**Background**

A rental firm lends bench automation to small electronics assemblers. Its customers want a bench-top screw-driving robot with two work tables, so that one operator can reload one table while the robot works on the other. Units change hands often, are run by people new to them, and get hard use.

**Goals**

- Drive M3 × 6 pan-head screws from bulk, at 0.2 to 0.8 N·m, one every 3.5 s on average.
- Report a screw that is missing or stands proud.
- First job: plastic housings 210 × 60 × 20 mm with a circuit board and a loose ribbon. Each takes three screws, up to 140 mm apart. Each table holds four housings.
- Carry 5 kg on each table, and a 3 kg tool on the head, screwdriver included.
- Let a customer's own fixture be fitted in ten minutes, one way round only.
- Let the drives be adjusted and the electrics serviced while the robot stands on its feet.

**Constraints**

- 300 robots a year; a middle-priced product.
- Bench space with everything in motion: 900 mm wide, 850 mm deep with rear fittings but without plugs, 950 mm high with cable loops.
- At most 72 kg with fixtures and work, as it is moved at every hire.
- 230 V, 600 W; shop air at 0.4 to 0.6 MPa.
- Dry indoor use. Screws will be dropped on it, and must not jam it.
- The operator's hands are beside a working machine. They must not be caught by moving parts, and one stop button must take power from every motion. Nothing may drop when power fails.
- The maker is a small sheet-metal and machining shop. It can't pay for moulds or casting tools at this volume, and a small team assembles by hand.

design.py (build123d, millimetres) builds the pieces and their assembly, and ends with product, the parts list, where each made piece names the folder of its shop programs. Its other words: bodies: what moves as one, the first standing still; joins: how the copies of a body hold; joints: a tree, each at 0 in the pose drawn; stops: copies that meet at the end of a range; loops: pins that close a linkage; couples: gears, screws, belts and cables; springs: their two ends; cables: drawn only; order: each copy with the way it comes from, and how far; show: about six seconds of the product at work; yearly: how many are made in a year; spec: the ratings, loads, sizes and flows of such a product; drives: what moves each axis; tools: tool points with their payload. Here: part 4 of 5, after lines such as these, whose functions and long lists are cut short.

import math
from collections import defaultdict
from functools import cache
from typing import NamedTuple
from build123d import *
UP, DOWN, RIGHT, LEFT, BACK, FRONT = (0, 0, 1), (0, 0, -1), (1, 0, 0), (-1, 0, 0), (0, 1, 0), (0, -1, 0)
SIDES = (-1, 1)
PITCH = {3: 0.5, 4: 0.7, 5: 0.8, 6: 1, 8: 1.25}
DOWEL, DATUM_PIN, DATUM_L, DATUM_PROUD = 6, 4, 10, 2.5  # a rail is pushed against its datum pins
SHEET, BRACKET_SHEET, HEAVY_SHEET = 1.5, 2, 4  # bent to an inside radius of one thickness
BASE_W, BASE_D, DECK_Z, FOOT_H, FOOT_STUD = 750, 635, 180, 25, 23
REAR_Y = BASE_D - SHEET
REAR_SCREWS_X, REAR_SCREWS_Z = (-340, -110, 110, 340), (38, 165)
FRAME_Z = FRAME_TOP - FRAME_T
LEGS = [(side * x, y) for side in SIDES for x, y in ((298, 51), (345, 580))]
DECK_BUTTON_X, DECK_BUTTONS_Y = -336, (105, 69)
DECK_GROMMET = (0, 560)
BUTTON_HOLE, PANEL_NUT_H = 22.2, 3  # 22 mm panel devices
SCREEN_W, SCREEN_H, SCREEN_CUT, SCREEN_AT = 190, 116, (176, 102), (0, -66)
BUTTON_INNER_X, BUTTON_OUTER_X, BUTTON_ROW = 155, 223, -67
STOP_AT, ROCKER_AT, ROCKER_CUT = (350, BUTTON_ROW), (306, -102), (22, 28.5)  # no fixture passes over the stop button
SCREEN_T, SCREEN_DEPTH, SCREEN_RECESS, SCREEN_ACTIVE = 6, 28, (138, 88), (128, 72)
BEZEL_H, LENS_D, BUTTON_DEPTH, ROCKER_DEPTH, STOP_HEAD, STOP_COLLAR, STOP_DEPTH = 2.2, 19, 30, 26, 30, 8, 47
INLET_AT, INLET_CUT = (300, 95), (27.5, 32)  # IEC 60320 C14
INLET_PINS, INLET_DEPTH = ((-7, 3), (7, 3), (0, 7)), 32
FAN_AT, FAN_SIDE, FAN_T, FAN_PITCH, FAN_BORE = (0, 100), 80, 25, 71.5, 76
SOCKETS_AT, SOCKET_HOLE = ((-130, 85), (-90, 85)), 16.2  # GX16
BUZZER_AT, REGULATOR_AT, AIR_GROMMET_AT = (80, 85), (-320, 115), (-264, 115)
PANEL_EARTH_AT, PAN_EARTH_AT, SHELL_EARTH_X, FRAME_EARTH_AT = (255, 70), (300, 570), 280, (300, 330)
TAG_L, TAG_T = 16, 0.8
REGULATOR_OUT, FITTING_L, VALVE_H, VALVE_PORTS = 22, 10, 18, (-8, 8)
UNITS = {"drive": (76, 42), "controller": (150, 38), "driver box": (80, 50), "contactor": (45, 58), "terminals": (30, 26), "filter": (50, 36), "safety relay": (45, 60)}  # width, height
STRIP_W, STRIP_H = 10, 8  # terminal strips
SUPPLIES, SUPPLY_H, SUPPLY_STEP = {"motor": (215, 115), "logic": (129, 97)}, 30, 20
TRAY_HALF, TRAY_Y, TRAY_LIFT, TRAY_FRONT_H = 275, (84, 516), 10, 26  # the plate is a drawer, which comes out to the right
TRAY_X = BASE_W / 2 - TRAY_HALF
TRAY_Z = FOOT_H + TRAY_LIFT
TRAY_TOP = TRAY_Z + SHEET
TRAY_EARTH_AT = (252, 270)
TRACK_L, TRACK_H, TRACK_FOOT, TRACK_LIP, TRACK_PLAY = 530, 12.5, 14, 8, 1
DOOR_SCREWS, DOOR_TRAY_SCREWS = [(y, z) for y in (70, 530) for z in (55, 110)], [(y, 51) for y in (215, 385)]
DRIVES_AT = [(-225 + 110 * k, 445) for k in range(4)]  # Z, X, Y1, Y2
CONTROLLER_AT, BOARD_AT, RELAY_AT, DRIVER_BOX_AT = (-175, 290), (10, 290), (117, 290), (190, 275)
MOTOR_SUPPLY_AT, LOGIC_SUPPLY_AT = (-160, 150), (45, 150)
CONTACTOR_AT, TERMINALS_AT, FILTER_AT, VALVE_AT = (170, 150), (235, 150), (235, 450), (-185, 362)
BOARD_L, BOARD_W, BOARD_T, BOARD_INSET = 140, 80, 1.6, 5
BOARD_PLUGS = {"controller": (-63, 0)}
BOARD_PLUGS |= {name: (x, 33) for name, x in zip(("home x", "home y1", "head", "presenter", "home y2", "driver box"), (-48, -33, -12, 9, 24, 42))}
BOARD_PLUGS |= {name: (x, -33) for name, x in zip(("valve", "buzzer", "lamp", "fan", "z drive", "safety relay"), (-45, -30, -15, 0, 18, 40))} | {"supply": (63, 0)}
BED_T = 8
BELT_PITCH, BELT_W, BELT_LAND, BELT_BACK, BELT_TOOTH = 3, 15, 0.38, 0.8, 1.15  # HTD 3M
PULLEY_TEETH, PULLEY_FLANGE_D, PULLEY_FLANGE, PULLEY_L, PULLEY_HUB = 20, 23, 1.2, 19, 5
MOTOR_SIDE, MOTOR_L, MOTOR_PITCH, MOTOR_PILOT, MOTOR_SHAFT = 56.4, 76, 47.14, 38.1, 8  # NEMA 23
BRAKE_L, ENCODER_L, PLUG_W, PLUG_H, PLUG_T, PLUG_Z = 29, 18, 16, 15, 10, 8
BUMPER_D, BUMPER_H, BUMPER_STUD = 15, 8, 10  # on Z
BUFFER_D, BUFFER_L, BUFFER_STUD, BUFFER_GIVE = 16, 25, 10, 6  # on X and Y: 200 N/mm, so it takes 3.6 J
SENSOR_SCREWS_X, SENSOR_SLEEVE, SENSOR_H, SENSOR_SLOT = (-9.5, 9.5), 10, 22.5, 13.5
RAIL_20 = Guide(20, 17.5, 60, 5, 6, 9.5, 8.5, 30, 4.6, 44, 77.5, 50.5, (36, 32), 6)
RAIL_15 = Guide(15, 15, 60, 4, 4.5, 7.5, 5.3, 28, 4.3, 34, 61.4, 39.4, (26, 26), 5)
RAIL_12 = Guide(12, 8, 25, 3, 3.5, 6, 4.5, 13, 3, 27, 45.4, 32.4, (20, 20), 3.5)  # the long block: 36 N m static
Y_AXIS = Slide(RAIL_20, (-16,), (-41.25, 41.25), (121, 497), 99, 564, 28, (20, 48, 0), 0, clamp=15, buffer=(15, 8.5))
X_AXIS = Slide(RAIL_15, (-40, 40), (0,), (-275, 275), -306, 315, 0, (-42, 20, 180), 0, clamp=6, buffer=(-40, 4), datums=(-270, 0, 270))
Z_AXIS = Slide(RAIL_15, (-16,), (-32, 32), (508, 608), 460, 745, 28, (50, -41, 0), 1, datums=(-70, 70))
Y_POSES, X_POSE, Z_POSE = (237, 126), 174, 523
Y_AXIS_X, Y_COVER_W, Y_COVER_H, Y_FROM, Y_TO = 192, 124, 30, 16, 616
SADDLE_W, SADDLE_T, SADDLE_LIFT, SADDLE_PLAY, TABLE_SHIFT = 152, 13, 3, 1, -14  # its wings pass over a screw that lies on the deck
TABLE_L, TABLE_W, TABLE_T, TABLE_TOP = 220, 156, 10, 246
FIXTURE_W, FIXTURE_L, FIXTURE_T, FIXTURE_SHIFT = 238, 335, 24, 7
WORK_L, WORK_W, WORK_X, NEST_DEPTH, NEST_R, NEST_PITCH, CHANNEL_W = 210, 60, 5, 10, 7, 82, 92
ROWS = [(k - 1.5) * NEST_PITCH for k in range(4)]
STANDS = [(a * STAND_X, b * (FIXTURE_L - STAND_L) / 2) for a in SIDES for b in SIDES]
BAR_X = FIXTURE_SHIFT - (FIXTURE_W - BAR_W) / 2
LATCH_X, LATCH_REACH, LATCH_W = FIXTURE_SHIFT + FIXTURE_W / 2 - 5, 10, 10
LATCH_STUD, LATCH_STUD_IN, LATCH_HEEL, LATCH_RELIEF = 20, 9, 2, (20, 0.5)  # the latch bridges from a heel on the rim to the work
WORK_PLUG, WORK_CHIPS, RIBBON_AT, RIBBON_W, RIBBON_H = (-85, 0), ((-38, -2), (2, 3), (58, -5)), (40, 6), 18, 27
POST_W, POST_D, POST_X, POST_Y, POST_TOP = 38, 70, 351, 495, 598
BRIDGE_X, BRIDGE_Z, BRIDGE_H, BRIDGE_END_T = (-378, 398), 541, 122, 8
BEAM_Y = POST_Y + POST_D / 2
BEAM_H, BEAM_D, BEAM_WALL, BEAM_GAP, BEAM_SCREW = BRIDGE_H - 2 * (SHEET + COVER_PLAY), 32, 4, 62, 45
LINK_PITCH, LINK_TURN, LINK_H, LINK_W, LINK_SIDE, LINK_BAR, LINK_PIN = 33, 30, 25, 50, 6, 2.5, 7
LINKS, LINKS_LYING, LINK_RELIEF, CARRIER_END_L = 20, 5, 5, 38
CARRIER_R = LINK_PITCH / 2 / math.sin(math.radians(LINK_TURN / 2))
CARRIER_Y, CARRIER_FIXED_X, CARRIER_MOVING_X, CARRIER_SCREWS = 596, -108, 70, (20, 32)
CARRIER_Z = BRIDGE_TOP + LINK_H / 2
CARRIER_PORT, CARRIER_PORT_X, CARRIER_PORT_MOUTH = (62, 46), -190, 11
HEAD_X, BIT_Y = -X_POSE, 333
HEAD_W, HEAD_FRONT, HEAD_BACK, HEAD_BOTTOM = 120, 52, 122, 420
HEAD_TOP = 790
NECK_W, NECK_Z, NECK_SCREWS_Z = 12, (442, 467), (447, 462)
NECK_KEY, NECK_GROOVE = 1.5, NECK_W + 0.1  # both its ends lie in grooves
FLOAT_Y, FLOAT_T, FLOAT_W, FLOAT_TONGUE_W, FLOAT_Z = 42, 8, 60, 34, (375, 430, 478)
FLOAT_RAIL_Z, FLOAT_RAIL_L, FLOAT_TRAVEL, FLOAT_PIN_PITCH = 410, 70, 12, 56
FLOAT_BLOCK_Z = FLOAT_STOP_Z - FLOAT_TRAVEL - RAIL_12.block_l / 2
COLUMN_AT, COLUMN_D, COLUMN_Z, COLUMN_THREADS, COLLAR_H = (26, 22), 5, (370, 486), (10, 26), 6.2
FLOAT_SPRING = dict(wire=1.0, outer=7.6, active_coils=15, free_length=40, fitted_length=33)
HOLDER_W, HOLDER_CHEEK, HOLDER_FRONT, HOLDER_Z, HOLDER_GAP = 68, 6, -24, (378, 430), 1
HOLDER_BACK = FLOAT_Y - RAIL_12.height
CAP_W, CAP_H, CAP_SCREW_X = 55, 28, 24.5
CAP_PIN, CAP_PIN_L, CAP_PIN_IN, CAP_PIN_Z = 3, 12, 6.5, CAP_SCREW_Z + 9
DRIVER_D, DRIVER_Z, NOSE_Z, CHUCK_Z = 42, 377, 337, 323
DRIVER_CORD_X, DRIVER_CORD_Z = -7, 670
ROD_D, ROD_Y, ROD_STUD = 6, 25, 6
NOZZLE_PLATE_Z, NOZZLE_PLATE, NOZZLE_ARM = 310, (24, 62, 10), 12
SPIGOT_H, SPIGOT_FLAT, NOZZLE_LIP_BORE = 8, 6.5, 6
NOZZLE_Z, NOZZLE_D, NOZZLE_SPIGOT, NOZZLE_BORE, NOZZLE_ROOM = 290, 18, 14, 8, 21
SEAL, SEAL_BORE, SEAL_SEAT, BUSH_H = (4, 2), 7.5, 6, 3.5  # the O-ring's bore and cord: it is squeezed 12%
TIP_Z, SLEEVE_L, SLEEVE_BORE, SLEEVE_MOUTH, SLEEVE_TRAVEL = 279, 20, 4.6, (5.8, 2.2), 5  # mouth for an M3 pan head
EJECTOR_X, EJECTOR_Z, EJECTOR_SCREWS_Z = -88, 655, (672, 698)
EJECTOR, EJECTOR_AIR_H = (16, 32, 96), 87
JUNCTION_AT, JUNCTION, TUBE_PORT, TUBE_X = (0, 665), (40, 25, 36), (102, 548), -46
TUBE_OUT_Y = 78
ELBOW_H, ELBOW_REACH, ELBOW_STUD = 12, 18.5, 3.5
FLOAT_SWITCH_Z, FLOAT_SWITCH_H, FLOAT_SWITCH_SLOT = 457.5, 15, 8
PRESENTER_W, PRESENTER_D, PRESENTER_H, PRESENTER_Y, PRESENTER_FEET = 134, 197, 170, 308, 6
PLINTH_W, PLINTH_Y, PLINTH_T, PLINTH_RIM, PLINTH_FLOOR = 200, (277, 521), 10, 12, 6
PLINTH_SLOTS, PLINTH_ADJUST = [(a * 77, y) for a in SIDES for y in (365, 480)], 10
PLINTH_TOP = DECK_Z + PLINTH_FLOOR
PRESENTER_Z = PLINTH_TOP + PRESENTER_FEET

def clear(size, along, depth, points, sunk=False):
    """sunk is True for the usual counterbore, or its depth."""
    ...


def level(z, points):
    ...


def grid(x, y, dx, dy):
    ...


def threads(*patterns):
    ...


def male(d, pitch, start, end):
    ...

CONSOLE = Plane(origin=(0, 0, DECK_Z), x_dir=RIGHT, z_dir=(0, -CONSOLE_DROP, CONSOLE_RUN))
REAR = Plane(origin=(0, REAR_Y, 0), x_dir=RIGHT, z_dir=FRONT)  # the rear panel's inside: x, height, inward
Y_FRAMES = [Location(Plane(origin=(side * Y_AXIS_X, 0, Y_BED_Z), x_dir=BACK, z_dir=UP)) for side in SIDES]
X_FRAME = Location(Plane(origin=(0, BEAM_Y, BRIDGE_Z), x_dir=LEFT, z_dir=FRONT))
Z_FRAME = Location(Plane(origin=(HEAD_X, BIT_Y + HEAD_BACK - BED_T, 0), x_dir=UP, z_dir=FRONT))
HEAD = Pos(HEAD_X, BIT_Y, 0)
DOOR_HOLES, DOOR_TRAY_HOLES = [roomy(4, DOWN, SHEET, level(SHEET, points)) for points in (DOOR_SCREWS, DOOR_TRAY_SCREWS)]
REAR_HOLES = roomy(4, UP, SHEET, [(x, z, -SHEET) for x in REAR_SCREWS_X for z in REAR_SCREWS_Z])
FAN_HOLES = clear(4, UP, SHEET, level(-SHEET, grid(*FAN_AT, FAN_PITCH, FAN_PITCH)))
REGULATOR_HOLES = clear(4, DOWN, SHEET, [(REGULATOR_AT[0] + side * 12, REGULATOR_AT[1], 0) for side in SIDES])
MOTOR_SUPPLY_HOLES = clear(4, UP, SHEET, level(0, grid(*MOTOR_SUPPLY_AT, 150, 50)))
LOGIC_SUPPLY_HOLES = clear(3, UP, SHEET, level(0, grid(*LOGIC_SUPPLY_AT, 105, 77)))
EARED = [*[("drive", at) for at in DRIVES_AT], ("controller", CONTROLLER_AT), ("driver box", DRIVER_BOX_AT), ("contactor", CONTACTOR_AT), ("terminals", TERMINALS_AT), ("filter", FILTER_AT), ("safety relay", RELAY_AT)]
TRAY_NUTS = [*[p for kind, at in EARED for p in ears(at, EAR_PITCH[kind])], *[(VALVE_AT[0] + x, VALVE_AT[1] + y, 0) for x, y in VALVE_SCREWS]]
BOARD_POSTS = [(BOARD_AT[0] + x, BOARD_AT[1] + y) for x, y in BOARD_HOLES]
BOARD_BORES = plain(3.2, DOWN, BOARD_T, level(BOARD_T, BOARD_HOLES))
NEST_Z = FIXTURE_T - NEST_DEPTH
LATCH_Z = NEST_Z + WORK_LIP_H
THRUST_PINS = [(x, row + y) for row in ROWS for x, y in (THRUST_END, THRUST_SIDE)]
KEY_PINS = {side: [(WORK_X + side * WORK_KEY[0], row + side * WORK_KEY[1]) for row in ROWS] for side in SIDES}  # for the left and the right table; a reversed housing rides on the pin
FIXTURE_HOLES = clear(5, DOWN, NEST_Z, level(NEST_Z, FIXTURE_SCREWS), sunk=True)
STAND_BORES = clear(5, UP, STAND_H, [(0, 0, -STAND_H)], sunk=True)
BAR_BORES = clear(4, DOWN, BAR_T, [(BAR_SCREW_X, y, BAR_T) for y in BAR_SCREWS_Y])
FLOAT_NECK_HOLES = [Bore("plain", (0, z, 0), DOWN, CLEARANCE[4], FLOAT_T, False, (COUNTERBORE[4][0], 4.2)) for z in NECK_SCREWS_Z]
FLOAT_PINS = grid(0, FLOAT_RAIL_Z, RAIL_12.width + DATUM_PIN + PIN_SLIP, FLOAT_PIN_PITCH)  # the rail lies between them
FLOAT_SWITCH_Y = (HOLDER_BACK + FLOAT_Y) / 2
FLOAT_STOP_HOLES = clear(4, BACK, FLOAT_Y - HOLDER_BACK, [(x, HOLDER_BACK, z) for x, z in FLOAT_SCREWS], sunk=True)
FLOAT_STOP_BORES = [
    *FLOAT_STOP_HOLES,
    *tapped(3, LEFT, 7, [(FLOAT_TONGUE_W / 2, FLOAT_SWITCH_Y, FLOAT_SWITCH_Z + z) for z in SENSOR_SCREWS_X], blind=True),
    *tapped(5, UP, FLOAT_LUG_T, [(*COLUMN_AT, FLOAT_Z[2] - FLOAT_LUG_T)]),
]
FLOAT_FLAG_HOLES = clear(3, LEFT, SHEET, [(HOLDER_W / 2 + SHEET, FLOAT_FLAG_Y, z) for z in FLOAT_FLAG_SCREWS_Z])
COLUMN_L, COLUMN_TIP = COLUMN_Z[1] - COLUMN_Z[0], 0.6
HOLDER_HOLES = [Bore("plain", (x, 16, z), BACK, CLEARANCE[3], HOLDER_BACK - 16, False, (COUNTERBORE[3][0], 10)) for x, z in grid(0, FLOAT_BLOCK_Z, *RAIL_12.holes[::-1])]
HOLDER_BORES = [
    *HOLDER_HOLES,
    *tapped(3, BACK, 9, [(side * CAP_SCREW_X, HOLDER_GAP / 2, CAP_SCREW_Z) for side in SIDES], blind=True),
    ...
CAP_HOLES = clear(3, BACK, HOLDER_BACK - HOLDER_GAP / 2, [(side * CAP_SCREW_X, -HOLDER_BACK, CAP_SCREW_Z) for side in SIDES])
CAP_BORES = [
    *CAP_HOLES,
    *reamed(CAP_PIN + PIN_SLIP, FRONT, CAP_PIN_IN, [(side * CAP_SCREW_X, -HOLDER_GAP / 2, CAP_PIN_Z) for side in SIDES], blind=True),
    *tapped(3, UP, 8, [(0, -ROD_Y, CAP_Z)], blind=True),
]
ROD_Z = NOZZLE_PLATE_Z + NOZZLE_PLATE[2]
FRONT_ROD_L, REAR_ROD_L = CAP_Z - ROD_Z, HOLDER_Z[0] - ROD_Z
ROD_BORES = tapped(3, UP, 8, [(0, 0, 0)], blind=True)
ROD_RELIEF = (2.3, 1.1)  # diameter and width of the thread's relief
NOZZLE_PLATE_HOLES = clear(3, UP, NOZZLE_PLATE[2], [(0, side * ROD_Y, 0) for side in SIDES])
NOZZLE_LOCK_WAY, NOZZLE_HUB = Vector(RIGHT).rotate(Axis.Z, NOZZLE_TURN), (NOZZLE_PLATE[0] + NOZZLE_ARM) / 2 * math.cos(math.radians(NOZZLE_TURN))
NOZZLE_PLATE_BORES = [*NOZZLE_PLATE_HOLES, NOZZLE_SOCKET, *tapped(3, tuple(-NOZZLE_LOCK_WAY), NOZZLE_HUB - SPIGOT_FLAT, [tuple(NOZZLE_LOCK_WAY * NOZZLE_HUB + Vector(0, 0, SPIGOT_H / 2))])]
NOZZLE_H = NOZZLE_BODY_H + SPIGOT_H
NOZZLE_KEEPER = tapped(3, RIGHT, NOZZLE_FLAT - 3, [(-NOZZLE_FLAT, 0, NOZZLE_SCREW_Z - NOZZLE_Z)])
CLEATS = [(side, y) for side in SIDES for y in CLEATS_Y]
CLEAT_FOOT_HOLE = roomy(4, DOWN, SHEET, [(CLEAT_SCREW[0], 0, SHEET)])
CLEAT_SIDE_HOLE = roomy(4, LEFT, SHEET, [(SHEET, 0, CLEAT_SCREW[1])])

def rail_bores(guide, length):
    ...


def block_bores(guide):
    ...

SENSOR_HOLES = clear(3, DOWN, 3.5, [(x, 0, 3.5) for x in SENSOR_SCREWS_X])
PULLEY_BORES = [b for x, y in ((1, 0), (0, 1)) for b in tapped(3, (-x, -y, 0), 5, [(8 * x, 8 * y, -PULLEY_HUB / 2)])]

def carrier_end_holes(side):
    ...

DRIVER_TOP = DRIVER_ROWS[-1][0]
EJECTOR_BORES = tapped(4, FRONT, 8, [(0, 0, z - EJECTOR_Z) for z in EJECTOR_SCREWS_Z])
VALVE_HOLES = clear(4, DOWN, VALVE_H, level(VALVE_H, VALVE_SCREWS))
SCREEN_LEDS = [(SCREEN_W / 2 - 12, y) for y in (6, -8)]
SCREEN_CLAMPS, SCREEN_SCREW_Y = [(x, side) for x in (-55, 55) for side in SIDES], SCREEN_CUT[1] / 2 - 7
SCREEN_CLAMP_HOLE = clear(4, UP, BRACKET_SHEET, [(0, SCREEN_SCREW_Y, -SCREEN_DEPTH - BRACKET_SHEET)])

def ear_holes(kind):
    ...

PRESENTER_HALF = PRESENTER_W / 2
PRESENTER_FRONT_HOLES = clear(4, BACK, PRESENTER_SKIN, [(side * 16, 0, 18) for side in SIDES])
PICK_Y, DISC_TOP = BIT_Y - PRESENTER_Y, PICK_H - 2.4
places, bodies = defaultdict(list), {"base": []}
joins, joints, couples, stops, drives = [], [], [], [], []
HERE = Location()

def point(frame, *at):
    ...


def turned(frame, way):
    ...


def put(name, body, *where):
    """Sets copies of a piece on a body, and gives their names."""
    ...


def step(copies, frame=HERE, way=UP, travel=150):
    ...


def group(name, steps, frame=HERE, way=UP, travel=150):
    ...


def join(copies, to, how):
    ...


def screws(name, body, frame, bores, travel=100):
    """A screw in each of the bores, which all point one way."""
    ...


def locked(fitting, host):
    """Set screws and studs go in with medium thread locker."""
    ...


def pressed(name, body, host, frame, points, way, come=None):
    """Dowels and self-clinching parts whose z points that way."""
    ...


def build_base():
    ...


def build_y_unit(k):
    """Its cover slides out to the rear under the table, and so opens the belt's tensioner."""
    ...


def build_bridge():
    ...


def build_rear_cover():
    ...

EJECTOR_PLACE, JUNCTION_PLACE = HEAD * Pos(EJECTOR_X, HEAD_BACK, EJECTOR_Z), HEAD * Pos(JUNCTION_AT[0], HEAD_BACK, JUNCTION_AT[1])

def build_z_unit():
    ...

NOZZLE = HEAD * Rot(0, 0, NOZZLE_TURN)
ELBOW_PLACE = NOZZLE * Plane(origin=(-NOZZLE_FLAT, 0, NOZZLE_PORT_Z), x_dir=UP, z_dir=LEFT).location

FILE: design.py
def table_forward(move):
    """The left table is pushed to its front stop for this step."""
    return {**move, "aside": {copy: (0, Y_AXIS.ends[0] - Y_POSES[0], 0) for copy in bodies["table 1"]}}


def build_nozzle():
    on, place = "float", NOZZLE * Pos(0, 0, NOZZLE_Z)
    body = put("Nozzle body", on, place)
    steps = [{"put": body}, step(put("Nozzle seal", on, HEAD * Pos(0, 0, NOZZLE_Z + NOZZLE_H - SEAL_SEAT + SEAL[1] / 2)), travel=20)]
    steps += [step(put("Bit bush", on, place * Pos(0, 0, NOZZLE_H - BUSH_H)), travel=20)]
    steps += [step(put("Sleeve spring", "sleeve", HEAD * Pos(0, 0, TIP_Z + SLEEVE_L)), way=DOWN, travel=40), step(put("Nozzle sleeve", "sleeve", NOZZLE * Pos(0, 0, TIP_Z)), way=DOWN, travel=40)]
    keeper = locked(screws("Set screw M3x5", on, place * Pos(-0.2, 0, 0), NOZZLE_KEEPER, 30), body[0])  # its tip stays clear of the sleeve's flat
    steps += [keeper, step(put("Elbow", on, ELBOW_PLACE), NOZZLE, LEFT, 30)]
    plate = HEAD * Pos(0, 0, NOZZLE_PLATE_Z)
    steps += [step(put("Nozzle plate", on, plate), travel=30), locked(screws("Set screw M3x5", on, plate * Pos(NOZZLE_LOCK_WAY * (SPIGOT_FLAT + 5 - NOZZLE_HUB)), NOZZLE_PLATE_BORES[-1:], 30), "Nozzle plate-1")]
    return [{"group": "nozzle", "steps": steps}, table_forward(step(["@nozzle"], way=DOWN, travel=45)), table_forward(screws("Screw M3x16", on, plate, NOZZLE_PLATE_HOLES, 50))]

def build_head():
    slide, on = "z slide", "float"
    plate = HEAD * Plane(origin=(0, FLOAT_Y, 0), x_dir=RIGHT, z_dir=FRONT).location
    rail = HEAD * Plane(origin=(0, FLOAT_Y, FLOAT_RAIL_Z), x_dir=UP, z_dir=FRONT).location
    pinned = [{"put": put("Float plate", slide, plate)}, pressed("Datum pin", slide, "Float plate-1", plate, level(DATUM_PROUD - DATUM_L, FLOAT_PINS), UP)]
    steps = [step(put("Neck", slide, HEAD * Pos(0, FLOAT_Y + FLOAT_T - NECK_KEY, NECK_Z[0])), way=FRONT), *group("float plate", pinned, way=FRONT), screws("Screw M4x40", slide, plate, FLOAT_NECK_HOLES)]
    steps += [step(put("Float rail", slide, rail), way=FRONT), screws("Screw M3x10", slide, rail, rail_bores(RAIL_12, FLOAT_RAIL_L))]
    steps += [step(put("Float rail block", on, rail * Pos(FLOAT_BLOCK_Z - FLOAT_RAIL_Z, 0)), way=DOWN, travel=70)]
    column, nut_z = HEAD * Pos(*COLUMN_AT), HOLDER_Z[1] + FLOAT_SPRING["fitted_length"]
    holder = [{"put": put("Driver holder", on, HEAD)}, step(put("Float column", slide, column * Pos(0, 0, COLUMN_Z[0])))]
    holder += [step(put("Collar nut", slide, column * Pos(0, 0, HOLDER_Z[0]) * Rot(180, 0, 0)), way=DOWN)]
    holder += [step(put("Float spring", slide, column * Pos(0, 0, HOLDER_Z[1]))), step(put("Collar nut", slide, column * Pos(0, 0, nut_z)))]
    holder += [pressed("Cap pin", on, "Driver holder-1", HEAD, [(side * CAP_SCREW_X, HOLDER_GAP / 2 + CAP_PIN_IN, CAP_PIN_Z) for side in SIDES], FRONT)]
    steps += [*group("holder", holder, way=FRONT), screws("Screw M3x6", on, HEAD, HOLDER_HOLES)]
    steps += [step(put("Float stop", slide, HEAD), travel=350), screws("Screw M4x16", slide, HEAD, FLOAT_STOP_HOLES), step(put("Nut M5", slide, column * Pos(0, 0, FLOAT_Z[2])))]
    switch = HEAD * Plane(origin=(FLOAT_TONGUE_W / 2, FLOAT_SWITCH_Y, FLOAT_SWITCH_Z), x_dir=UP, z_dir=RIGHT).location
    steps += [step(put("Float switch", slide, switch), way=RIGHT), screws("Screw M3x8", slide, switch, SENSOR_HOLES)]
    steps += [step(put("Float flag", on, HEAD), way=RIGHT), screws("Button screw M3x6", on, HEAD, FLOAT_FLAG_HOLES)]
    case = put("Driver case", on, HEAD)
    driver = case + put("Driver spindle", "spindle", HEAD) + put("Driver boot", on, HEAD * Pos(DRIVER_CORD_X, 0)) + [put(f"Driver {part}", on, HEAD)[0] for part in ("nose", "display", "lever")]
    steps += [step(driver, way=FRONT), step(put("Driver cap", on, HEAD), way=FRONT), screws("Screw M3x35", on, HEAD, CAP_HOLES)]
    joins.extend([case[0], half, "clamp"] for half in ("Driver holder-1", "Driver cap-1"))
    steps += [table_forward(step(join(put("Bit", "spindle", HEAD), driver[1], "snap"), way=DOWN, travel=30))]  # a ball under the chuck's sliding collar holds it
    steps += [table_forward(step(put("Front rod", on, HEAD * Pos(0, -ROD_Y, ROD_Z)) + put("Rear rod", on, HEAD * Pos(0, ROD_Y, ROD_Z)), way=DOWN, travel=30))]
    joins.extend([bar, half, "glue"] for bar, half in (("Front rod-1", "Driver cap-1"), ("Rear rod-1", "Driver holder-1")))  # thread locker
    joints.append({"name": "float", "type": "slide", "on": slide, "moves": on, "at": point(HEAD, 0, HOLDER_BACK, FLOAT_BLOCK_Z), "axis": UP, "range": [0, FLOAT_TRAVEL]})
    joints.append({"name": "spindle", "type": "hinge", "on": on, "moves": "spindle", "at": point(HEAD, 0, 0, CHUCK_Z), "axis": DOWN})
    joints.append({"name": "sleeve", "type": "slide", "on": on, "moves": "sleeve", "at": point(HEAD, 0, 0, NOZZLE_Z), "axis": UP, "range": [0, SLEEVE_TRAVEL]})
    stops.append({"joint": "float", "at": 0, "between": ["Driver holder-1", "Collar nut-1"]})
    stops.append({"joint": "float", "at": FLOAT_TRAVEL, "between": ["Float rail block-1", "Float stop-1"]})
    drives.append({"joint": "spindle", "by": driver[:2], "rated": 0.3, "peak": 1, "speed": 6000})
    return steps + build_nozzle()


def carrier_pins(travel):
    """The carrier's pins (x, z) with the head moved so far along its axis: they lie on two runs and a half circle."""
    moving = HEAD_X - travel + CARRIER_MOVING_X

    def on_path(s, centre):
        turn = min(max((s - centre) / CARRIER_R, 0), math.pi)
        return min(s, centre) + CARRIER_R * math.sin(turn) - max(s - centre - math.pi * CARRIER_R, 0), CARRIER_Z + CARRIER_R * (1 - math.cos(turn))

    def walk(centre):
        s, pins = CARRIER_FIXED_X, [on_path(CARRIER_FIXED_X, centre)]
        for _ in range(LINKS):
            s += LINK_PITCH
            for _ in range(6):
                s += LINK_PITCH - math.dist(pins[-1], on_path(s, centre))
            pins.append(on_path(s, centre))
        return pins

    centre = BASE_W / 4
    for _ in range(12):
        centre += (moving - walk(centre)[-1][0]) / 2
    return walk(centre)


def link_angles(travel):
    pins = carrier_pins(travel)
    return [math.degrees(math.atan2(abs(b[1] - a[1]), b[0] - a[0])) for a, b in zip(pins, pins[1:])]


CARRIER_PINS, LINK_ANGLES = carrier_pins(0), link_angles(0)
LINK_PLACES = [Pos(x, CARRIER_Y, z) * Rot(0, -angle, 0) for (x, z), angle in zip(CARRIER_PINS, [*LINK_ANGLES, 180])]
LINK_BODIES = ["base" if k < LINKS_LYING else f"link {k + 1}" for k in range(LINKS)]


def build_carrier():
    ends = (("fixed", "base", LINK_PLACES[0]), ("moving", "x carriage", LINK_PLACES[-1]))
    links = [put("Carrier link", body, place)[0] for body, place in zip(LINK_BODIES, LINK_PLACES)]
    brackets = [put(f"Carrier {kind} end", body, place)[0] for kind, body, place in ends]
    for k in range(LINKS_LYING, LINKS):
        bent = round(LINK_ANGLES[k] - LINK_ANGLES[k - 1], 3)
        joints.append({"name": LINK_BODIES[k], "type": "hinge", "on": LINK_BODIES[k - 1], "moves": LINK_BODIES[k], "at": point(LINK_PLACES[k], 0, 0, 0), "axis": FRONT, "range": [-bent, LINK_TURN - bent], "limp": True})
    fixing = [screws(f"Button screw M4x{length}", body, place, carrier_end_holes(side), 60) for side, length, (_, body, place) in zip(SIDES, (8, 10), ends)]
    return [step(brackets, way=BACK), *fixing, *[{"put": [link], "in_place": "opened"} for link in links]]  # each link's cheeks spring over the last one's pins


def panel_device(name, place, extra, travel=60, nut="Panel nut M22"):
    """A round device from the front of its panel, and its nut from behind."""
    return [step(put(name, "base", place) + extra, place, UP, travel), step(put(nut, "base", place * Pos(0, 0, -SHEET - PANEL_NUT_H)), place, DOWN, 45)]


CONSOLE_AT = [CONSOLE.location * Pos(x, BUTTON_ROW) for x in (-BUTTON_OUTER_X, -BUTTON_INNER_X, BUTTON_INNER_X, BUTTON_OUTER_X)]
BUTTONS = [*zip(("Lit button", "Red button", "Green button", "Lamp"), CONSOLE_AT), *zip(("Green button", "Red button"), [Pos(DECK_BUTTON_X, y, DECK_Z) for y in DECK_BUTTONS_Y])]
SCREEN, STOP, ROCKER = [CONSOLE.location * Pos(*at) for at in (SCREEN_AT, STOP_AT, ROCKER_AT)]
RESET = CONSOLE_AT[2]


def build_console():
    steps = []
    for name, place in BUTTONS:
        steps += panel_device(f"{name} body", place, put(f"{name} lens", "base", place))
    steps += panel_device("Stop button body", STOP, put("Stop button head", "base", STOP * Pos(0, 0, STOP_COLLAR)))
    steps += [step(join(put("Rocker housing", "base", ROCKER), "Console-1", "snap") + put("Rocker", "base", ROCKER), ROCKER)]
    case = put("Screen case", "base", SCREEN)
    steps += [step(case + join(put("Screen glass", "base", SCREEN) + put("Screen lamp", "base", *[SCREEN * Pos(*at) for at in SCREEN_LEDS]), case[0], "glue"), SCREEN)]
    for x, side in SCREEN_CLAMPS:
        clamp = SCREEN * Pos(x, 0) * Rot(0, 0, 90 - 90 * side)
        steps += [step(put("Screen clamp", "base", clamp), SCREEN, DOWN), screws("Button screw M4x8", "base", clamp, SCREEN_CLAMP_HOLE)]
    return steps


def earth_point(host, place):
    return [pressed("Earth stud", "base", host, place, [(0, 0, 0)], UP, DOWN), step(put("Earth tag", "base", place * Pos(0, 0, SHEET)), place), step(put("Nut M4", "base", place * Pos(0, 0, SHEET + TAG_T)), place)]


PAN_EARTH, PANEL_EARTH = Pos(*PAN_EARTH_AT, FOOT_H) * Rot(0, 0, 180), REAR.location * Pos(*PANEL_EARTH_AT, -SHEET) * Rot(0, 0, 180)
SHELL_EARTH = Plane(origin=(SHELL_EARTH_X, REAR_Y, REAR_SCREWS_Z[1]), x_dir=RIGHT, z_dir=FRONT).location
FRAME_EARTH = Plane(origin=(*FRAME_EARTH_AT, FRAME_Z + SHEET), x_dir=FRONT, z_dir=DOWN).location
BOARD_Z = TRAY_Z + TRAY_LIFT
TRAY, DOOR = Pos(TRAY_X, 0, TRAY_Z), Plane.YZ.offset(BASE_W / 2).location
TRAY_EARTH = TRAY * Pos(*TRAY_EARTH_AT) * Rot(0, 0, -90)


def build_floor():
    pan = put("Bottom pan", "base", Pos(0, 0, FOOT_H))
    tracks = put("Drawer track", "base", *[Pos(TRAY_X, y + side * TRACK_PLAY, FOOT_H + SHEET) * Rot(0, 0, 90 + 90 * side) for side, y in zip(SIDES, TRAY_Y)])
    floor = [{"put": pan}, step(join(tracks, pan[0], "weld")), *earth_point(pan[0], PAN_EARTH)]  # short TIG welds
    floor += [pressed("Clinch nut M4", "base", pan[0], HERE, [(x, REAR_Y - SHEET, REAR_SCREWS_Z[0]) for x in REAR_SCREWS_X], FRONT)]
    return [*group("floor", floor, way=DOWN), step(put("Foot", "base", *[Pos(*at, FOOT_H) for at in LEGS]), way=DOWN)]


def build_electrics():
    """The drawer is wired and serviced beside the robot, which stays on its feet: four screws free it."""
    plate, top = put("Electrical plate", "base", TRAY), TRAY * Pos(0, 0, SHEET)
    steps = [{"put": plate}, pressed("Board standoff", "base", plate[0], TRAY, level(0, BOARD_POSTS), UP, DOWN), pressed("Clinch nut M4", "base", plate[0], TRAY, TRAY_NUTS, DOWN)]
    steps += [pressed("Clinch nut M4", "base", plate[0], DOOR, level(-SHEET, DOOR_TRAY_SCREWS), DOWN), *earth_point(plate[0], TRAY_EARTH)]
    for name, at, size, holes in (("Motor supply", MOTOR_SUPPLY_AT, 4, MOTOR_SUPPLY_HOLES), ("Logic supply", LOGIC_SUPPLY_AT, 3, LOGIC_SUPPLY_HOLES)):
        steps += [step(put(name, "base", top * Pos(*at))), screws(f"Button screw M{size}x6", "base", TRAY, holes)]
    for kind, at in EARED:
        steps += [step(put(kind.capitalize(), "base", top * Pos(*at))), screws("Button screw M4x8", "base", top * Pos(*at), ear_holes(kind))]
    valve, board = top * Pos(*VALVE_AT), TRAY * Pos(*BOARD_AT, TRAY_LIFT)
    steps += [step(put("Valve", "base", valve)), screws("Screw M4x25", "base", valve, VALVE_HOLES), step(put("Interface board", "base", board)), screws("Button screw M3x6", "base", board, BOARD_BORES)]
    steps += [step(put("Drawer front", "base", DOOR), way=RIGHT), screws("Button screw M4x6", "base", DOOR, DOOR_TRAY_HOLES)]
    return [*group("electrics", steps, way=RIGHT, travel=2 * TRAY_HALF + 20), screws("Button screw M4x8", "base", DOOR, DOOR_HOLES)]


def outside(at):
    """A place on the rear panel's outer face: z outward, y up."""
    return REAR.location * Pos(*at, -SHEET) * Rot(0, 180, 0)


def build_rear_panel():
    panel, fan = put("Rear panel", "base", REAR.location), REAR.location * Pos(*FAN_AT)
    steps = [{"put": panel}, *earth_point(panel[0], PANEL_EARTH), step(join(put("Mains inlet", "base", outside(INLET_AT)), panel[0], "snap"), way=BACK)]
    steps += [step(put("Fan", "base", fan), way=FRONT), screws("Button screw M4x30", "base", REAR.location, FAN_HOLES)]
    steps += [step(put("Nut M4", "base", *[fan * Pos(*at, FAN_T) for at in grid(0, 0, FAN_PITCH, FAN_PITCH)]), way=FRONT)]
    for at in SOCKETS_AT:
        steps += panel_device("Socket", outside(at), [], nut="Panel nut M16")
    steps += panel_device("Buzzer body", outside(BUZZER_AT), put("Buzzer cap", "base", outside(BUZZER_AT)))
    steps += [step(put("Regulator", "base", outside(REGULATOR_AT)), way=BACK), screws("Button screw M4x8", "base", REAR.location, REGULATOR_HOLES), step(put("Grommet", "base", outside(AIR_GROMMET_AT)), way=BACK)]
    return [*group("back", steps, way=BACK), screws("Button screw M4x8", "base", REAR.location, REAR_HOLES)]


def build_presenter():
    deck, place = Pos(0, 0, DECK_Z), Pos(0, PRESENTER_Y, PRESENTER_Z)
    plinth = put("Presenter plinth", "base", deck)
    unit = [put(f"Presenter {part}", "base", place)[0] for part in ("case", "front", "lid", "escapement")]
    join(unit[2:3], unit[0], "rests")
    steps = [{"put": plinth}, step(unit, travel=200), screws("Button screw M4x8", "base", place, PRESENTER_FRONT_HOLES)]
    for side, y in CLEATS:
        cleat = Pos(side * PRESENTER_HALF, y, PLINTH_TOP) * Rot(0, 0, 90 - 90 * side)
        steps += [step(put("Presenter cleat", "base", cleat), travel=200), screws("Button screw M4x8", "base", cleat, CLEAT_SIDE_HOLE), screws("Button screw M4x6", "base", cleat, CLEAT_FOOT_HOLE, 200)]
    steps += [step(join(put("Work screw", "base", place * Pos(0, PICK_Y, DISC_TOP)), unit[3], "rests"))]
    return [*group("presenter", steps), screws("Button screw M4x16", "base", deck, clear(4, DOWN, PLINTH_FLOOR, level(PLINTH_FLOOR, PLINTH_SLOTS)))]


def build_fixture(k):
    body, side = f"table {k + 1}", SIDES[k]
    place = Pos(side * Y_AXIS_X, Y_POSES[k] + TABLE_SHIFT, TABLE_TOP) * Rot(0, 0, 90 - 90 * side)
    feet = [place * Pos(*at) for at in STANDS]
    steps = [{"put": put("Fixture", body, place)}, step(put("Fixture foot", body, *feet), way=DOWN), *[screws("Screw M5x35", body, foot, STAND_BORES) for foot in feet]]
    pins = put("Thrust pin", body, *[place * Pos(*at, NEST_Z) * Rot(0, 0, turn) for at, turn in zip(THRUST_PINS, (0, 90) * len(ROWS))])
    steps += [step(join(pins, f"Fixture-{k + 1}", "press"), place, UP, 30), pressed("Datum pin", body, f"Fixture-{k + 1}", place, level(NEST_Z + DATUM_PROUD - DATUM_L, KEY_PINS[side]), UP)]
    steps = [*group(f"fixture {k + 1}", steps), screws("Screw M5x16", body, place, FIXTURE_HOLES)]
    for y in ROWS:
        nest = place * Pos(WORK_X, y, NEST_Z) * Rot(0, 0, 90 - 90 * side)
        work = join(put("Work housing", body, nest), f"Fixture-{k + 1}", "rests")
        work += join(put("Work board", body, nest), work[0], "rests")
        parts = put("Work plug", body, nest * Pos(*WORK_PLUG)) + put("Work chip", body, *[nest * Pos(*at) for at in WORK_CHIPS]) + put("Work ribbon", body, nest * Pos(*RIBBON_AT))
        steps.append(step(work + join(parts, work[1], "glue")))
    bar, latches = place * Pos(BAR_X, 0, FIXTURE_T), [place * Pos(LATCH_X, y, LATCH_Z) for y in ROWS]
    steps += [step(put("Fixture bar", body, bar)), screws("Button screw M4x12", body, bar, BAR_BORES)]
    steps += [locked(step(put("Set screw M4x20", body, *[latch * Pos(0, 0, LATCH_STUD - LATCH_STUD_IN - LATCH_RELIEF[1]) for latch in latches])), f"Fixture-{k + 1}")]
    for row, latch in enumerate(latches):
        name = f"latch {k * len(ROWS) + row + 1}"
        tongue, nut = put("Latch", name, latch), put("Wing nut", body, latch * Pos(0, 0, HEAVY_SHEET) * Rot(0, 0, 90))
        joints.append({"name": name, "type": "hinge", "on": body, "moves": name, "at": point(latch, 0, 0, 0), "axis": UP, "holds_by": nut + tongue})
        steps += [step(tongue), step(nut)]
    return steps


order = [*build_base(), *build_y_unit(0), *build_y_unit(1), *build_presenter(), *build_fixture(0), *build_fixture(1), *build_bridge(), *build_z_unit(), *build_head()]
order += [*build_rear_cover(), *build_carrier(), *build_floor(), *build_electrics(), *build_rear_panel()]



BLACK, GREY, RED, BROWN, BLUE, EARTH, AIR = "black rubber", "grey plastic", "red plastic", "brown plastic", "blue plastic", "#8fb82a plastic", "white plastic"
LOOM_Z, POST_LANES_X, POST_LANE_PITCH, CARRIER_LANE_PITCH = 116, (-358, -350), 8, 7
OVER_MOTOR_Z, UNDER_MOTOR_Z = 592, 495
FLOAT_LEAD = [(FLOAT_TONGUE_W / 2 + 4, y, z) for y, z in ((FLOAT_Y, FLOAT_SWITCH_Z), (FLOAT_Y + 5, FLOAT_SWITCH_Z + 5), (FLOAT_Y + 5, COLUMN_Z[1]), (FLOAT_SWITCH_Y, DRIVER_TOP - 20))]


def run(d, body, *corners):
    """Points and headings along straight runs, with bends of three diameters at the corners."""
    points = [Vector(c) for c in corners]
    ways = [(b - a).normalized() for a, b in zip(points, points[1:])]
    marks = [(points[0], ways[0])]
    for corner, before, after in zip(points[1:], ways, ways[1:]):
        tangent = 3.05 * d * math.tan(math.radians(before.get_angle(after)) / 2)
        marks += [(corner - before * tangent, before), (corner + after * tangent, after)]
    return [[body, tuple(p), tuple(way)] for p, way in [*marks, (points[-1], ways[-1])]]


def cable(d, finish, *stretches):
    return {"d": d, "finish": finish, "through": [mark for stretch in stretches for mark in stretch]}


def wire(d, finish, start, end, *via, body="base"):
    """Each end is its terminal, then the corners that lead away from it."""
    return cable(d, finish, run(d, body, *start, *via, *reversed(end)))


def rising(x, y, z, loom=LOOM_Z):
    return [(x, y, z), (x, y, loom)]


def strip(kind, side, y, at=None):
    (w, h), at = UNITS[kind], at or dict(EARED)[kind]
    return rising(TRAY_X + at[0] + side * (w / 2 - 1 - STRIP_W / 2), at[1] + y, TRAY_TOP + h)


def supply(kind, y):
    x0, y0 = MOTOR_SUPPLY_AT if kind == "motor" else LOGIC_SUPPLY_AT
    return rising(TRAY_X + x0 + SUPPLIES[kind][0] / 2 - 8, y0 + y, TRAY_TOP + SUPPLY_STEP)


def plug(name, x=0):
    return rising(TRAY_X + BOARD_AT[0] + BOARD_PLUGS[name][0] + x, BOARD_AT[1] + BOARD_PLUGS[name][1], BOARD_Z + BOARD_T)


def behind(place, depth, x=0, y=0, room=20):
    return [point(place, x, y, -depth), point(place, x, y, -depth - room)]


def tag(place):
    return [point(place, TAG_L, 0, SHEET + 2), point(place, TAG_L + 15, 0, SHEET + 2)]


def motor_plug(frame, axis, turn, length, room):
    place = frame * Pos(axis.motor, axis.belt_y, PLUG_Z - BED_T - length) * Rot(0, 0, turn)
    return [point(place, 0, -MOTOR_SIDE / 2 - PLUG_H - reach, 0) for reach in (0, room)]


def up_the_post(column, row, y):
    """Under the frame, up the left post, and through the beam as far as y."""
    x, shift = POST_LANES_X[column], (row - 1.5) * POST_LANE_PITCH
    low, high = LOOM_Z - 16 - shift, BRIDGE_Z + 2 - shift
    return [(x, POST_Y - 60, low), (x, POST_Y + shift, low), (x, POST_Y + shift, high), (x, y, high)]


def to_the_head(d, finish, start, lane, *end):
    """From the base through post, bridge and carrier, to corners (x, y, z) about the head."""
    column, across = lane % 2, (lane - 2) * CARRIER_LANE_PITCH
    y, port = CARRIER_Y + across, CARRIER_PORT[0] / 2
    inside = [*up_the_post(column, lane // 2, y), (POST_LANES_X[column], y, OVER_MOTOR_Z), (CARRIER_PORT_X - port, y, OVER_MOTOR_Z), (CARRIER_PORT_X + port, y, CARRIER_Z), (CARRIER_FIXED_X, y, CARRIER_Z)]
    links = [[body, point(place, LINK_PITCH / 2, across, 0), turned(place, RIGHT)] for body, place in zip(LINK_BODIES, LINK_PLACES)]
    out = point(LINK_PLACES[-1], CARRIER_END_L / 2, across, 0)
    return cable(d, finish, run(d, "base", *start, *inside), links, run(d, "x carriage", out, (end[0][0], y, out[2]), *end))


def head(x, y, z):
    return point(HEAD, x, y, z)


def loop_over_head(d, start, shift, z):
    """From the Z slide up, round the head's right, and down to the junction box."""
    side, y = HEAD_W / 2 + 26 + shift, HEAD_BACK + JUNCTION[1] / 2
    arch = [["x carriage", head(side / 2, HEAD_FRONT - 10 + shift, HEAD_TOP + 60), (0.6, 0.8, 0)]]
    return cable(d, BLACK, start, arch, run(d, "x carriage", head(side, y, HEAD_TOP - 20), head(side, y, z), head(JUNCTION[0] / 2, y, z)))


Z_DRIVE, X_DRIVE, *Y_DRIVES = DRIVES_AT
INLET, PAST_LEG = outside(INLET_AT), (255, 40, LOOM_Z - 20)
LIVE_PIN, NEUTRAL_PIN, EARTH_PIN = [behind(INLET, INLET_DEPTH, x, y) for x, y in INLET_PINS]
JUNCTION_BACK, JUNCTION_MIDDLE = HEAD_BACK + JUNCTION[1], HEAD_BACK + JUNCTION[1] / 2
Z_POWER, Z_BRAKE, Z_ENCODER = [motor_plug(Z_FRAME, Z_AXIS, -90, MOTOR_L + length, room) for length, room in ((0, 22), (BRAKE_L, 38), (BRAKE_L + ENCODER_L, 18))]

# Supply rails
#   230 V, 2.6 A: inlet with a slow 5 A fuse - filter - rocker (both poles) - terminal block.
#   Earth: inlet - earth bar of the terminal block; from there a wire each to pan, rear panel, shell, frame and drawer, and a core in the mains cable of each supply.
#   24 V, 4.5 A: logic supply, always on. Feeds the interface board, and from it safety relay, controller, screen, sensors, valve, lamp and buzzer.
#   24 V, switched: from the safety relay back to the interface board, for Z brake, presenter and fan.
#   48 V, 7.3 A: motor supply - two poles of the contactor - four drives, 2.8 A a phase rated and 5.6 A peak, by 1 mm2 cores.
#   30 V, 2.3 A: driver box, double insulated, on the contactor's other two poles. Feeds the screwdriver by a cable through post, carrier and junction box.
# Motors and encoders: each has its own drive, a motor cable and an encoder cable; X and Z go up the left post.
# Z brake: by the head's signal cable. The safety relay gives its 24 V and the Z drive's brake output switches its return, so it opens only while that motor holds.
# Inputs of the interface board: home switches of Y1, Y2, X and Z, float switch, vacuum switch, screw ready, torque reached.
# Outputs of the interface board: valve, brake, buzzer, lamp, screwdriver start. The four start and hold buttons go to the controller's own inputs.
# Stop button: each of its two contacts is a channel of the safety relay, which finds shorts between them. The relay drops the contactor, every drive's enable, the brake, the presenter, the fan and the screwdriver's start.
#   It stays off until the console's right green button resets it, through the contactor's mirror contact. Button, reset and coil are on screw terminals and don't pass the board.
# In the base the cables are tied in looms, mains apart from signals, with a loop of 600 to draw the drawer; each is drawn alone on its shortest way
# Air, 0.4 to 0.6 MPa: regulator - valve, open without power - 6 mm tube - ejector - 4 mm tube - nozzle.
cables = [wire(3, EARTH, EARTH_PIN, strip("terminals", -1, 24), (270, 520, LOOM_Z))]
for k, (place, out, *via) in enumerate(((PAN_EARTH, LOOM_Z - FOOT_H), (PANEL_EARTH, 30, (250, 540, LOOM_Z)), (SHELL_EARTH, 60, (290, 550, LOOM_Z), (265, 520, LOOM_Z)), (FRAME_EARTH, 24), (TRAY_EARTH, LOOM_Z - TRAY_Z))):
    cables += [wire(3, EARTH, [*tag(place), point(place, TAG_L + 15, 0, out)], strip("terminals", 1, 40 - 8 * k), *via)]
for finish, side, pin in ((BROWN, -1, LIVE_PIN), (BLUE, 1, NEUTRAL_PIN)):
    cables += [wire(3, finish, pin, strip("filter", side, 24), (255 + side * 4, 560, LOOM_Z))]
    cables += [wire(3, finish, strip("filter", side, -24), behind(ROCKER, ROCKER_DEPTH, side * 5.5, 5), (266 + side * 2, 380, LOOM_Z), (266 + side * 2, 40, LOOM_Z - 20))]
    cables += [wire(3, finish, behind(ROCKER, ROCKER_DEPTH, side * 5.5, -5, 14), strip("terminals", side, -36), (250 + side * 4, 40, LOOM_Z - 30), (250 + side * 4, 90, LOOM_Z))]
cables += [
    wire(6, BLACK, strip("terminals", -1, 40), supply("logic", 36), (TRAY_X + 170, 215, LOOM_Z)),
    wire(6, BLACK, strip("terminals", -1, -20), supply("motor", -44)),
    wire(5, BLACK, strip("terminals", 1, -8), strip("contactor", 1, -18)),
    wire(5, BLACK, strip("contactor", 1, 20), strip("driver box", -1, -36)),
    wire(6, BLACK, supply("motor", 8), strip("contactor", -1, -20)),
    wire(4, GREY, supply("logic", -30), plug("supply")),
    wire(4, GREY, strip("safety relay", 1, -38), behind(STOP, STOP_DEPTH, room=14), PAST_LEG),
    wire(4, GREY, strip("safety relay", 1, -18), strip("contactor", 1, 0)),
    wire(4, GREY, plug("safety relay"), strip("safety relay", -1, -30)),
    wire(3, GREY, plug("z drive"), strip("drive", 1, 10, Z_DRIVE)),
    wire(6, GREY, plug("controller"), strip("controller", 1, 0)),
    wire(4, GREY, plug("driver box"), strip("driver box", -1, 20)),
    wire(3, GREY, plug("valve"), rising(TRAY_X + VALVE_AT[0] + 47, VALVE_AT[1], TRAY_TOP + VALVE_H + FITTING_L)),
    wire(3, GREY, plug("buzzer"), behind(outside(BUZZER_AT), BUTTON_DEPTH + 7)),
    *[wire(1.5, finish, plug("fan", x), [point(REAR.location, FAN_AT[0] + x, FAN_AT[1] + FAN_SIDE / 2 - 1, FAN_T + reach) for reach in (0, 20)], (x, 550, LOOM_Z)) for finish, x in ((RED, -1.25), (BLACK, 1.25))],
    wire(4, BLACK, plug("presenter"), [(0, PRESENTER_Y + PRESENTER_D, DECK_Z + 50), (*DECK_GROMMET, DECK_Z + 50), (*DECK_GROMMET, LOOM_Z - 10)]),
    wire(5, GREY, strip("controller", 1, -30), behind(SCREEN, SCREEN_DEPTH)),
    *[wire(4, GREY, strip("controller", -1, 30 - 10 * k), behind(outside(at), 20)) for k, at in enumerate(SOCKETS_AT)],
]
for k, (name, place) in enumerate(BUTTONS):
    start = plug("lamp") if name == "Lamp" else strip("safety relay", 1, -28) if place is RESET else strip("controller", -1, 6 - 8 * k)
    cables += [wire(3, GREY, start, behind(place, BUTTON_DEPTH + 7, room=16))]
for k, at in enumerate(DRIVES_AT):
    cables += [wire(5, BLACK, strip("contactor", -1, 10 * k - 10), strip("drive", 1, -36, at)), wire(4, GREY, strip("controller", 1, 10 + 8 * k), strip("drive", -1, -36, at))]
    cables += [wire(3, GREY, strip("safety relay", -1, 10 * k), strip("drive", 1, -16, at))]
for k, (frame, at) in enumerate(zip(Y_FRAMES, Y_DRIVES)):
    for finish, length, room, y in ((BLACK, MOTOR_L, 18, 36), (GREY, MOTOR_L + ENCODER_L, 32, 16)):
        end = motor_plug(frame, Y_AXIS, 0, length, room)
        cables += [wire(5, finish, strip("drive", 1, y, at), [*end, (*end[1][:2], LOOM_Z)])]
    cables += [wire(3, BLACK, plug(f"home y{k + 1}"), rising(*point(frame, *Y_AXIS.sensor, -SENSOR_SLEEVE)))]
for finish, length, row, y in ((BLACK, MOTOR_L, 3, 36), (GREY, MOTOR_L + ENCODER_L, 2, 16)):
    x, depth, z = point(X_FRAME, X_AXIS.motor + PLUG_W / 2, MOTOR_SIDE / 2 + PLUG_H - 3, PLUG_Z - BED_T - length)
    cables += [wire(4.5, finish, strip("drive", -1, y, X_DRIVE), [(x, depth, z), (POST_LANES_X[1], depth, z)], *up_the_post(1, row, depth))]
X_SWITCH, X_SWITCH_Y = point(X_FRAME, *X_AXIS.sensor, -SENSOR_SLEEVE), BEAM_Y + BEAM_D + 13

cables += [
    wire(3, BLACK, plug("home x"), [X_SWITCH, (X_SWITCH[0], X_SWITCH_Y, X_SWITCH[2]), (X_SWITCH[0], X_SWITCH_Y, UNDER_MOTOR_Z), (POST_LANES_X[0], X_SWITCH_Y, UNDER_MOTOR_Z)], *up_the_post(0, 3, X_SWITCH_Y)),
    wire(6, AIR, [point(outside(REGULATOR_AT), -20 - FITTING_L, 0, REGULATOR_OUT), point(outside(AIR_GROMMET_AT), 0, 0, REGULATOR_OUT), (AIR_GROMMET_AT[0], VALVE_AT[1] + 30, LOOM_Z)], rising(TRAY_X + VALVE_AT[0] + VALVE_PORTS[0], VALVE_AT[1] - 4, TRAY_TOP + VALVE_H + FITTING_L)),
    to_the_head(6, AIR, rising(TRAY_X + VALVE_AT[0] + VALVE_PORTS[1], VALVE_AT[1] - 4, TRAY_TOP + VALVE_H + FITTING_L, LOOM_Z + 10), 0, point(EJECTOR_PLACE, 0, FITTING_L, EJECTOR_AIR_H)),
    to_the_head(6, BLACK, strip("driver box", -1, 40), 1, head(-4, CARRIER_Y - BIT_Y - CARRIER_LANE_PITCH, JUNCTION_AT[1] - 10), head(-4, JUNCTION_BACK, JUNCTION_AT[1] - 10)),
    to_the_head(6, GREY, plug("head"), 2, head(4, CARRIER_Y - BIT_Y, JUNCTION_AT[1] + 8), head(4, JUNCTION_BACK, JUNCTION_AT[1] + 8)),
    to_the_head(5, BLACK, strip("drive", -1, 16, Z_DRIVE), 3, (HEAD_X - 12, CARRIER_Y + CARRIER_LANE_PITCH, Z_POWER[1][2]), *reversed(Z_POWER)),
    to_the_head(5, GREY, strip("drive", -1, -4, Z_DRIVE), 4, (HEAD_X - 20, CARRIER_Y + 2 * CARRIER_LANE_PITCH, Z_ENCODER[1][2]), *reversed(Z_ENCODER)),
    wire(3, BLACK, [head(-14, JUNCTION_BACK + reach, Z_BRAKE[1][2]) for reach in (0, 20)], Z_BRAKE, body="x carriage"),
    wire(3, BLACK, [point(Z_FRAME, *Z_AXIS.sensor, -SENSOR_SLEEVE), head(-Z_AXIS.sensor[1], JUNCTION_MIDDLE, Z_AXIS.sensor[0])], [head(JUNCTION[0] / 2, JUNCTION_MIDDLE, Z_AXIS.sensor[0])], body="x carriage"),
    wire(3, BLACK, [head(EJECTOR_X, y, EJECTOR_Z + 4) for y in (HEAD_BACK, JUNCTION_MIDDLE)], [head(-JUNCTION[0] / 2, JUNCTION_MIDDLE, EJECTOR_Z + 4)], body="x carriage"),
    loop_over_head(8, run(8, "float", head(DRIVER_CORD_X, 0, DRIVER_CORD_Z), head(DRIVER_CORD_X, 0, DRIVER_CORD_Z + 30)), 0, JUNCTION_AT[1] + 11),
    loop_over_head(3, run(3, "z slide", *[head(*corner) for corner in FLOAT_LEAD], head(DRIVER_CORD_X, 13, DRIVER_TOP + 45), head(DRIVER_CORD_X, 9, DRIVER_CORD_Z + 30)), 7, JUNCTION_AT[1] - 11),
    cable(
        4, AIR,
        run(4, "x carriage", head(EJECTOR_X, TUBE_PORT[0], EJECTOR_Z - FITTING_L), head(EJECTOR_X, *TUBE_PORT), head(TUBE_X, *TUBE_PORT), head(TUBE_X, TUBE_PORT[0], Z_POSE - 20), head(TUBE_X, TUBE_OUT_Y, Z_AXIS.idler), head(TUBE_X, TUBE_OUT_Y, HEAD_BOTTOM - 15)),
        [["z slide", head(TUBE_X, FLOAT_Y, DRIVER_Z - 14), FRONT]],
        [["float", point(ELBOW_PLACE, ELBOW_REACH, 0, ELBOW_H), DOWN]],
    ),
]


# ---------------------------------------------------------------- pieces

CREAM, ALUMINIUM, EXTRUSION, SHEET_ALLOY, STAINLESS = "#d9d8c6 paint", "aluminium 6061-T6", "aluminium 6063-T6", "aluminium 5052-H32", "stainless steel 303"
MADE = (
    (SHEET_ALLOY, CREAM, ("Shell", "Console", "Side panel", "Hatch panel", "Drawer front", "Drawer track", "Bottom pan", "Rear panel", "Bridge front cover", "Bridge sill", "Bridge rear cover", "Head cover", "Head floor")),
    ("mild steel S235", "black paint", ("Carrier shelf", "Ejector plate")),
    ("galvanised steel DX51D", "zinc steel", ("Electrical plate", "Home flag", "Float flag")),
    ("stainless steel 304", "stainless steel", ("Latch", "Presenter cleat")),
    (ALUMINIUM, CREAM, ("Y end plate", "Bridge end")),
    (ALUMINIUM, "aluminium", ("Frame", "Leg", "Idler fork", "Idler anchor", "Pulley yoke", "Belt block", "Belt grip", "Saddle", "Table riser", "Table", "Fixture bar", "X carriage", "Carriage bar", "Z plate", "Z slide")),
    (ALUMINIUM, "aluminium", ("Z stop", "Neck", "Float plate", "Float stop", "Driver holder", "Driver cap", "Nozzle plate", "Presenter plinth")),
    (EXTRUSION, CREAM, ("Y cover",)),
    (EXTRUSION, "aluminium", ("Y bed", "X beam", "Left post", "Right post", "Post pad")),
    (STAINLESS, "stainless steel", ("Float column", "Front rod", "Rear rod", "Idler spacer", "Idler sleeve")),
    ("brass C360", "nickel", ("Nozzle body",)),
    ("stainless steel 420", "stainless steel", ("Nozzle sleeve",)),
    ("phenolic laminate", "#7a2c1c plastic", ("Fixture", "Fixture foot")),
    ("PTFE", "white plastic", ("Bit bush",)),
    ("spring steel", "steel", ("Float spring", "Sleeve spring")),
    ("FR4", "green plastic", ("Interface board",)),
)
pieces = {name: {"folder": name.lower().replace(" ", "_"), "material": material, "finish": finish} for material, finish, names in MADE for name in names}
pieces["Float column"]["threads"] = [male(COLUMN_D, PITCH[COLUMN_D], (0, 0, a), (0, 0, b)) for a, b in ((0, COLUMN_THREADS[0]), (COLUMN_L, COLUMN_L - COLUMN_THREADS[1]))]
for name, length in (("Front rod", FRONT_ROD_L), ("Rear rod", REAR_ROD_L)):
    pieces[name]["threads"] = [male(3, PITCH[3], (0, 0, length + ROD_STUD), (0, 0, length + ROD_RELIEF[1])), *threads(ROD_BORES)]
for name, bores in (("Float stop", FLOAT_STOP_BORES), ("Driver holder", HOLDER_BORES), ("Driver cap", CAP_BORES)):
    pieces[name]["threads"] = threads([b for b in bores if b.kind == "tap"])

STANDARDS = {"Screw": "ISO4762", "Button screw": "ISO7380", "Set screw": "ISO4026", "Nut": "ISO4032", "Washer": "ISO7089", "Clinch nut": "CLINCH"}
pieces |= {name: {"bought": f"{STANDARDS[kind]} {size}"} for name in places for kind, _, size in [name.rpartition(" ")] if kind in STANDARDS}
pieces |= {name: {"bought": size} for name, size in (("Idler pin", "ISO2338 5x26"), ("Post dowel", "ISO2338 6x50"), ("Table pin", "ISO2338 6x20"), ("Earth stud", "STUD M4x12"), ("Collar nut", "ISO7040 M5"), ("Nozzle seal", "ORING 4x2"))}
pieces |= {name: {"bought": size} for name, size in (("Bed dowel", "ISO2338 6x20"), ("Stack dowel", "ISO2338 6x55"), ("Datum pin", "ISO2338 4x10"), ("Cap pin", "ISO2338 3x12"), ("Wing nut", "DIN315 M4"))}
pieces |= {name: {"bought": size} for name, size in (("Board standoff", "STANDOFF M3x10"), ("Idler bearing inner ring", "BEARING 685"), ("Idler bearing outer ring", "BEARING 685"))}


def buy(title, *parts, **words):
    """A bought unit: each part is its name, material, finish, grams and, if it has them, threads."""
    for name, material, finish, grams, *more in parts:
        pieces[name] = {"bought": title, "material": material, "finish": finish, "grams": round(grams, 2), **words, **({"threads": more[0]} if more else {})}


for label, guide, length, per_mm, grams in (("Y", RAIL_20, Y_AXIS.rail_l, 2.21, 300), ("X", RAIL_15, X_AXIS.rail_l, 1.45, 180), ("Z", RAIL_15, Z_AXIS.rail_l, 1.45, 180), ("Float", RAIL_12, FLOAT_RAIL_L, 0.65, 54)):
    buy(f"profile rail and carriage {guide.width}, {length} long", (f"{label} rail", "bearing steel", "ground steel", per_mm * length), (f"{label} rail block", "bearing steel", "ground steel", grams, threads(block_bores(guide))))
for label, axis in (("Y", Y_AXIS), ("X", X_AXIS), ("Z", Z_AXIS)):
    length = 2 * (axis.motor - axis.idler) + PULLEY_TEETH * BELT_PITCH
    buy(f"timing belt HTD 3M, open-ended, 15 wide, {length} long", (f"{label} belt", "rubber", "black rubber", 0.036 * length), flexible=True)
for label, brake in (("Motor", ""), ("Z motor", " and spring-applied brake 24 V 2 N m")):
    title = "closed-loop stepper motor NEMA 23, 1.9 N m, 48 V 2.8 A, shaft 8 x 35, with 1000-line encoder" + brake
    buy(title, (f"{label} case", "laminated steel", "black paint", 760), (f"{label} rotor", "steel", "ground steel", 290), (f"{label} encoder", "PA6", "black plastic", 60), *[("Z motor brake", "steel", "steel", 380)] * bool(brake))
buy("timing pulley HTD 3M, 20 teeth, 15 mm belt, bore 8", ("Pulley", "aluminium", "aluminium", 13, threads(PULLEY_BORES)))
buy("toothed idler pulley HTD 3M, 20 teeth, 15 mm belt, seats 11", ("Idler", "aluminium", "aluminium", 9))
buy("polyurethane bumper 15 x 8, 90 Shore A, with M4 stud", ("Bumper", "rubber", "black rubber", 4, [male(4, PITCH[4], (0, 0, 0), (0, 0, -BUMPER_STUD))]))
buy("polyurethane buffer 16 x 25, 90 Shore A, with M4 stud", ("Buffer", "rubber", "black rubber", 9, [male(4, PITCH[4], (0, 0, 0), (0, 0, -BUFFER_STUD))]))
buy("flanged ball bearing MF148ZZ, 8 x 14 x 4", ("End bearing outer ring", "bearing steel", "ground steel", 1.6), ("End bearing inner ring", "bearing steel", "ground steel", 0.8))
buy("shim ring 8 x 10 x 0.3", ("End bearing shim", "steel", "steel", 0.06))
buy("sprung side thrust pin 6 x 7, knurled to press in, 10 N, 1 mm stroke", ("Thrust pin", "aluminium", "steel", 0.6))
buy("slotted optical switch 24 V, 5 mm slot", ("Home switch", "PC", "black plastic", 4))
buy("cable carrier 18 x 38, radius 63, with end brackets that grip the cables", *[(f"Carrier {part}", "PA6", "black plastic", 15) for part in ("link", "fixed end", "moving end")])
buy(
    "electric screwdriver: gear motor 30 V 48 W with clutch, 0.1 to 1 N m, 1000 rpm",
    ("Driver case", "ABS", "#f07c14 plastic", 400), ("Driver spindle", "steel", "blackened steel", 30), ("Driver nose", "steel", "blackened steel", 130),
    ("Driver display", "PC", "#c9ccd4 plastic", 5), ("Driver lever", "ABS", "black plastic", 7), ("Driver boot", "PVC", "black plastic", 24),
)
buy("screwdriver bit PH1, 4 mm shank, 60 long", ("Bit", "tool steel", "steel", 5.6))
buy("push-in elbow M5 with sealing ring, for 4 mm tube", ("Elbow", "brass", "nickel", 5.2, [male(5, PITCH[5], (0, 0, 0), (0, 0, -ELBOW_STUD))]))
buy("slotted optical switch 24 V, 5 mm slot, low, repeats within 0.03 mm", ("Float switch", "PC", "black plastic", 3))
buy("vacuum ejector with filter and 24 V vacuum switch", ("Ejector", "PBT", "dark grey plastic", 85, threads(EJECTOR_BORES)))
buy("junction box with plugs, 24 V and 30 V", ("Junction box", "ABS", "black plastic", 45))
buy("solenoid valve 3/2, normally open, 24 V 3 W, with 6 mm push-in fittings", ("Valve", "aluminium", "aluminium", 110))
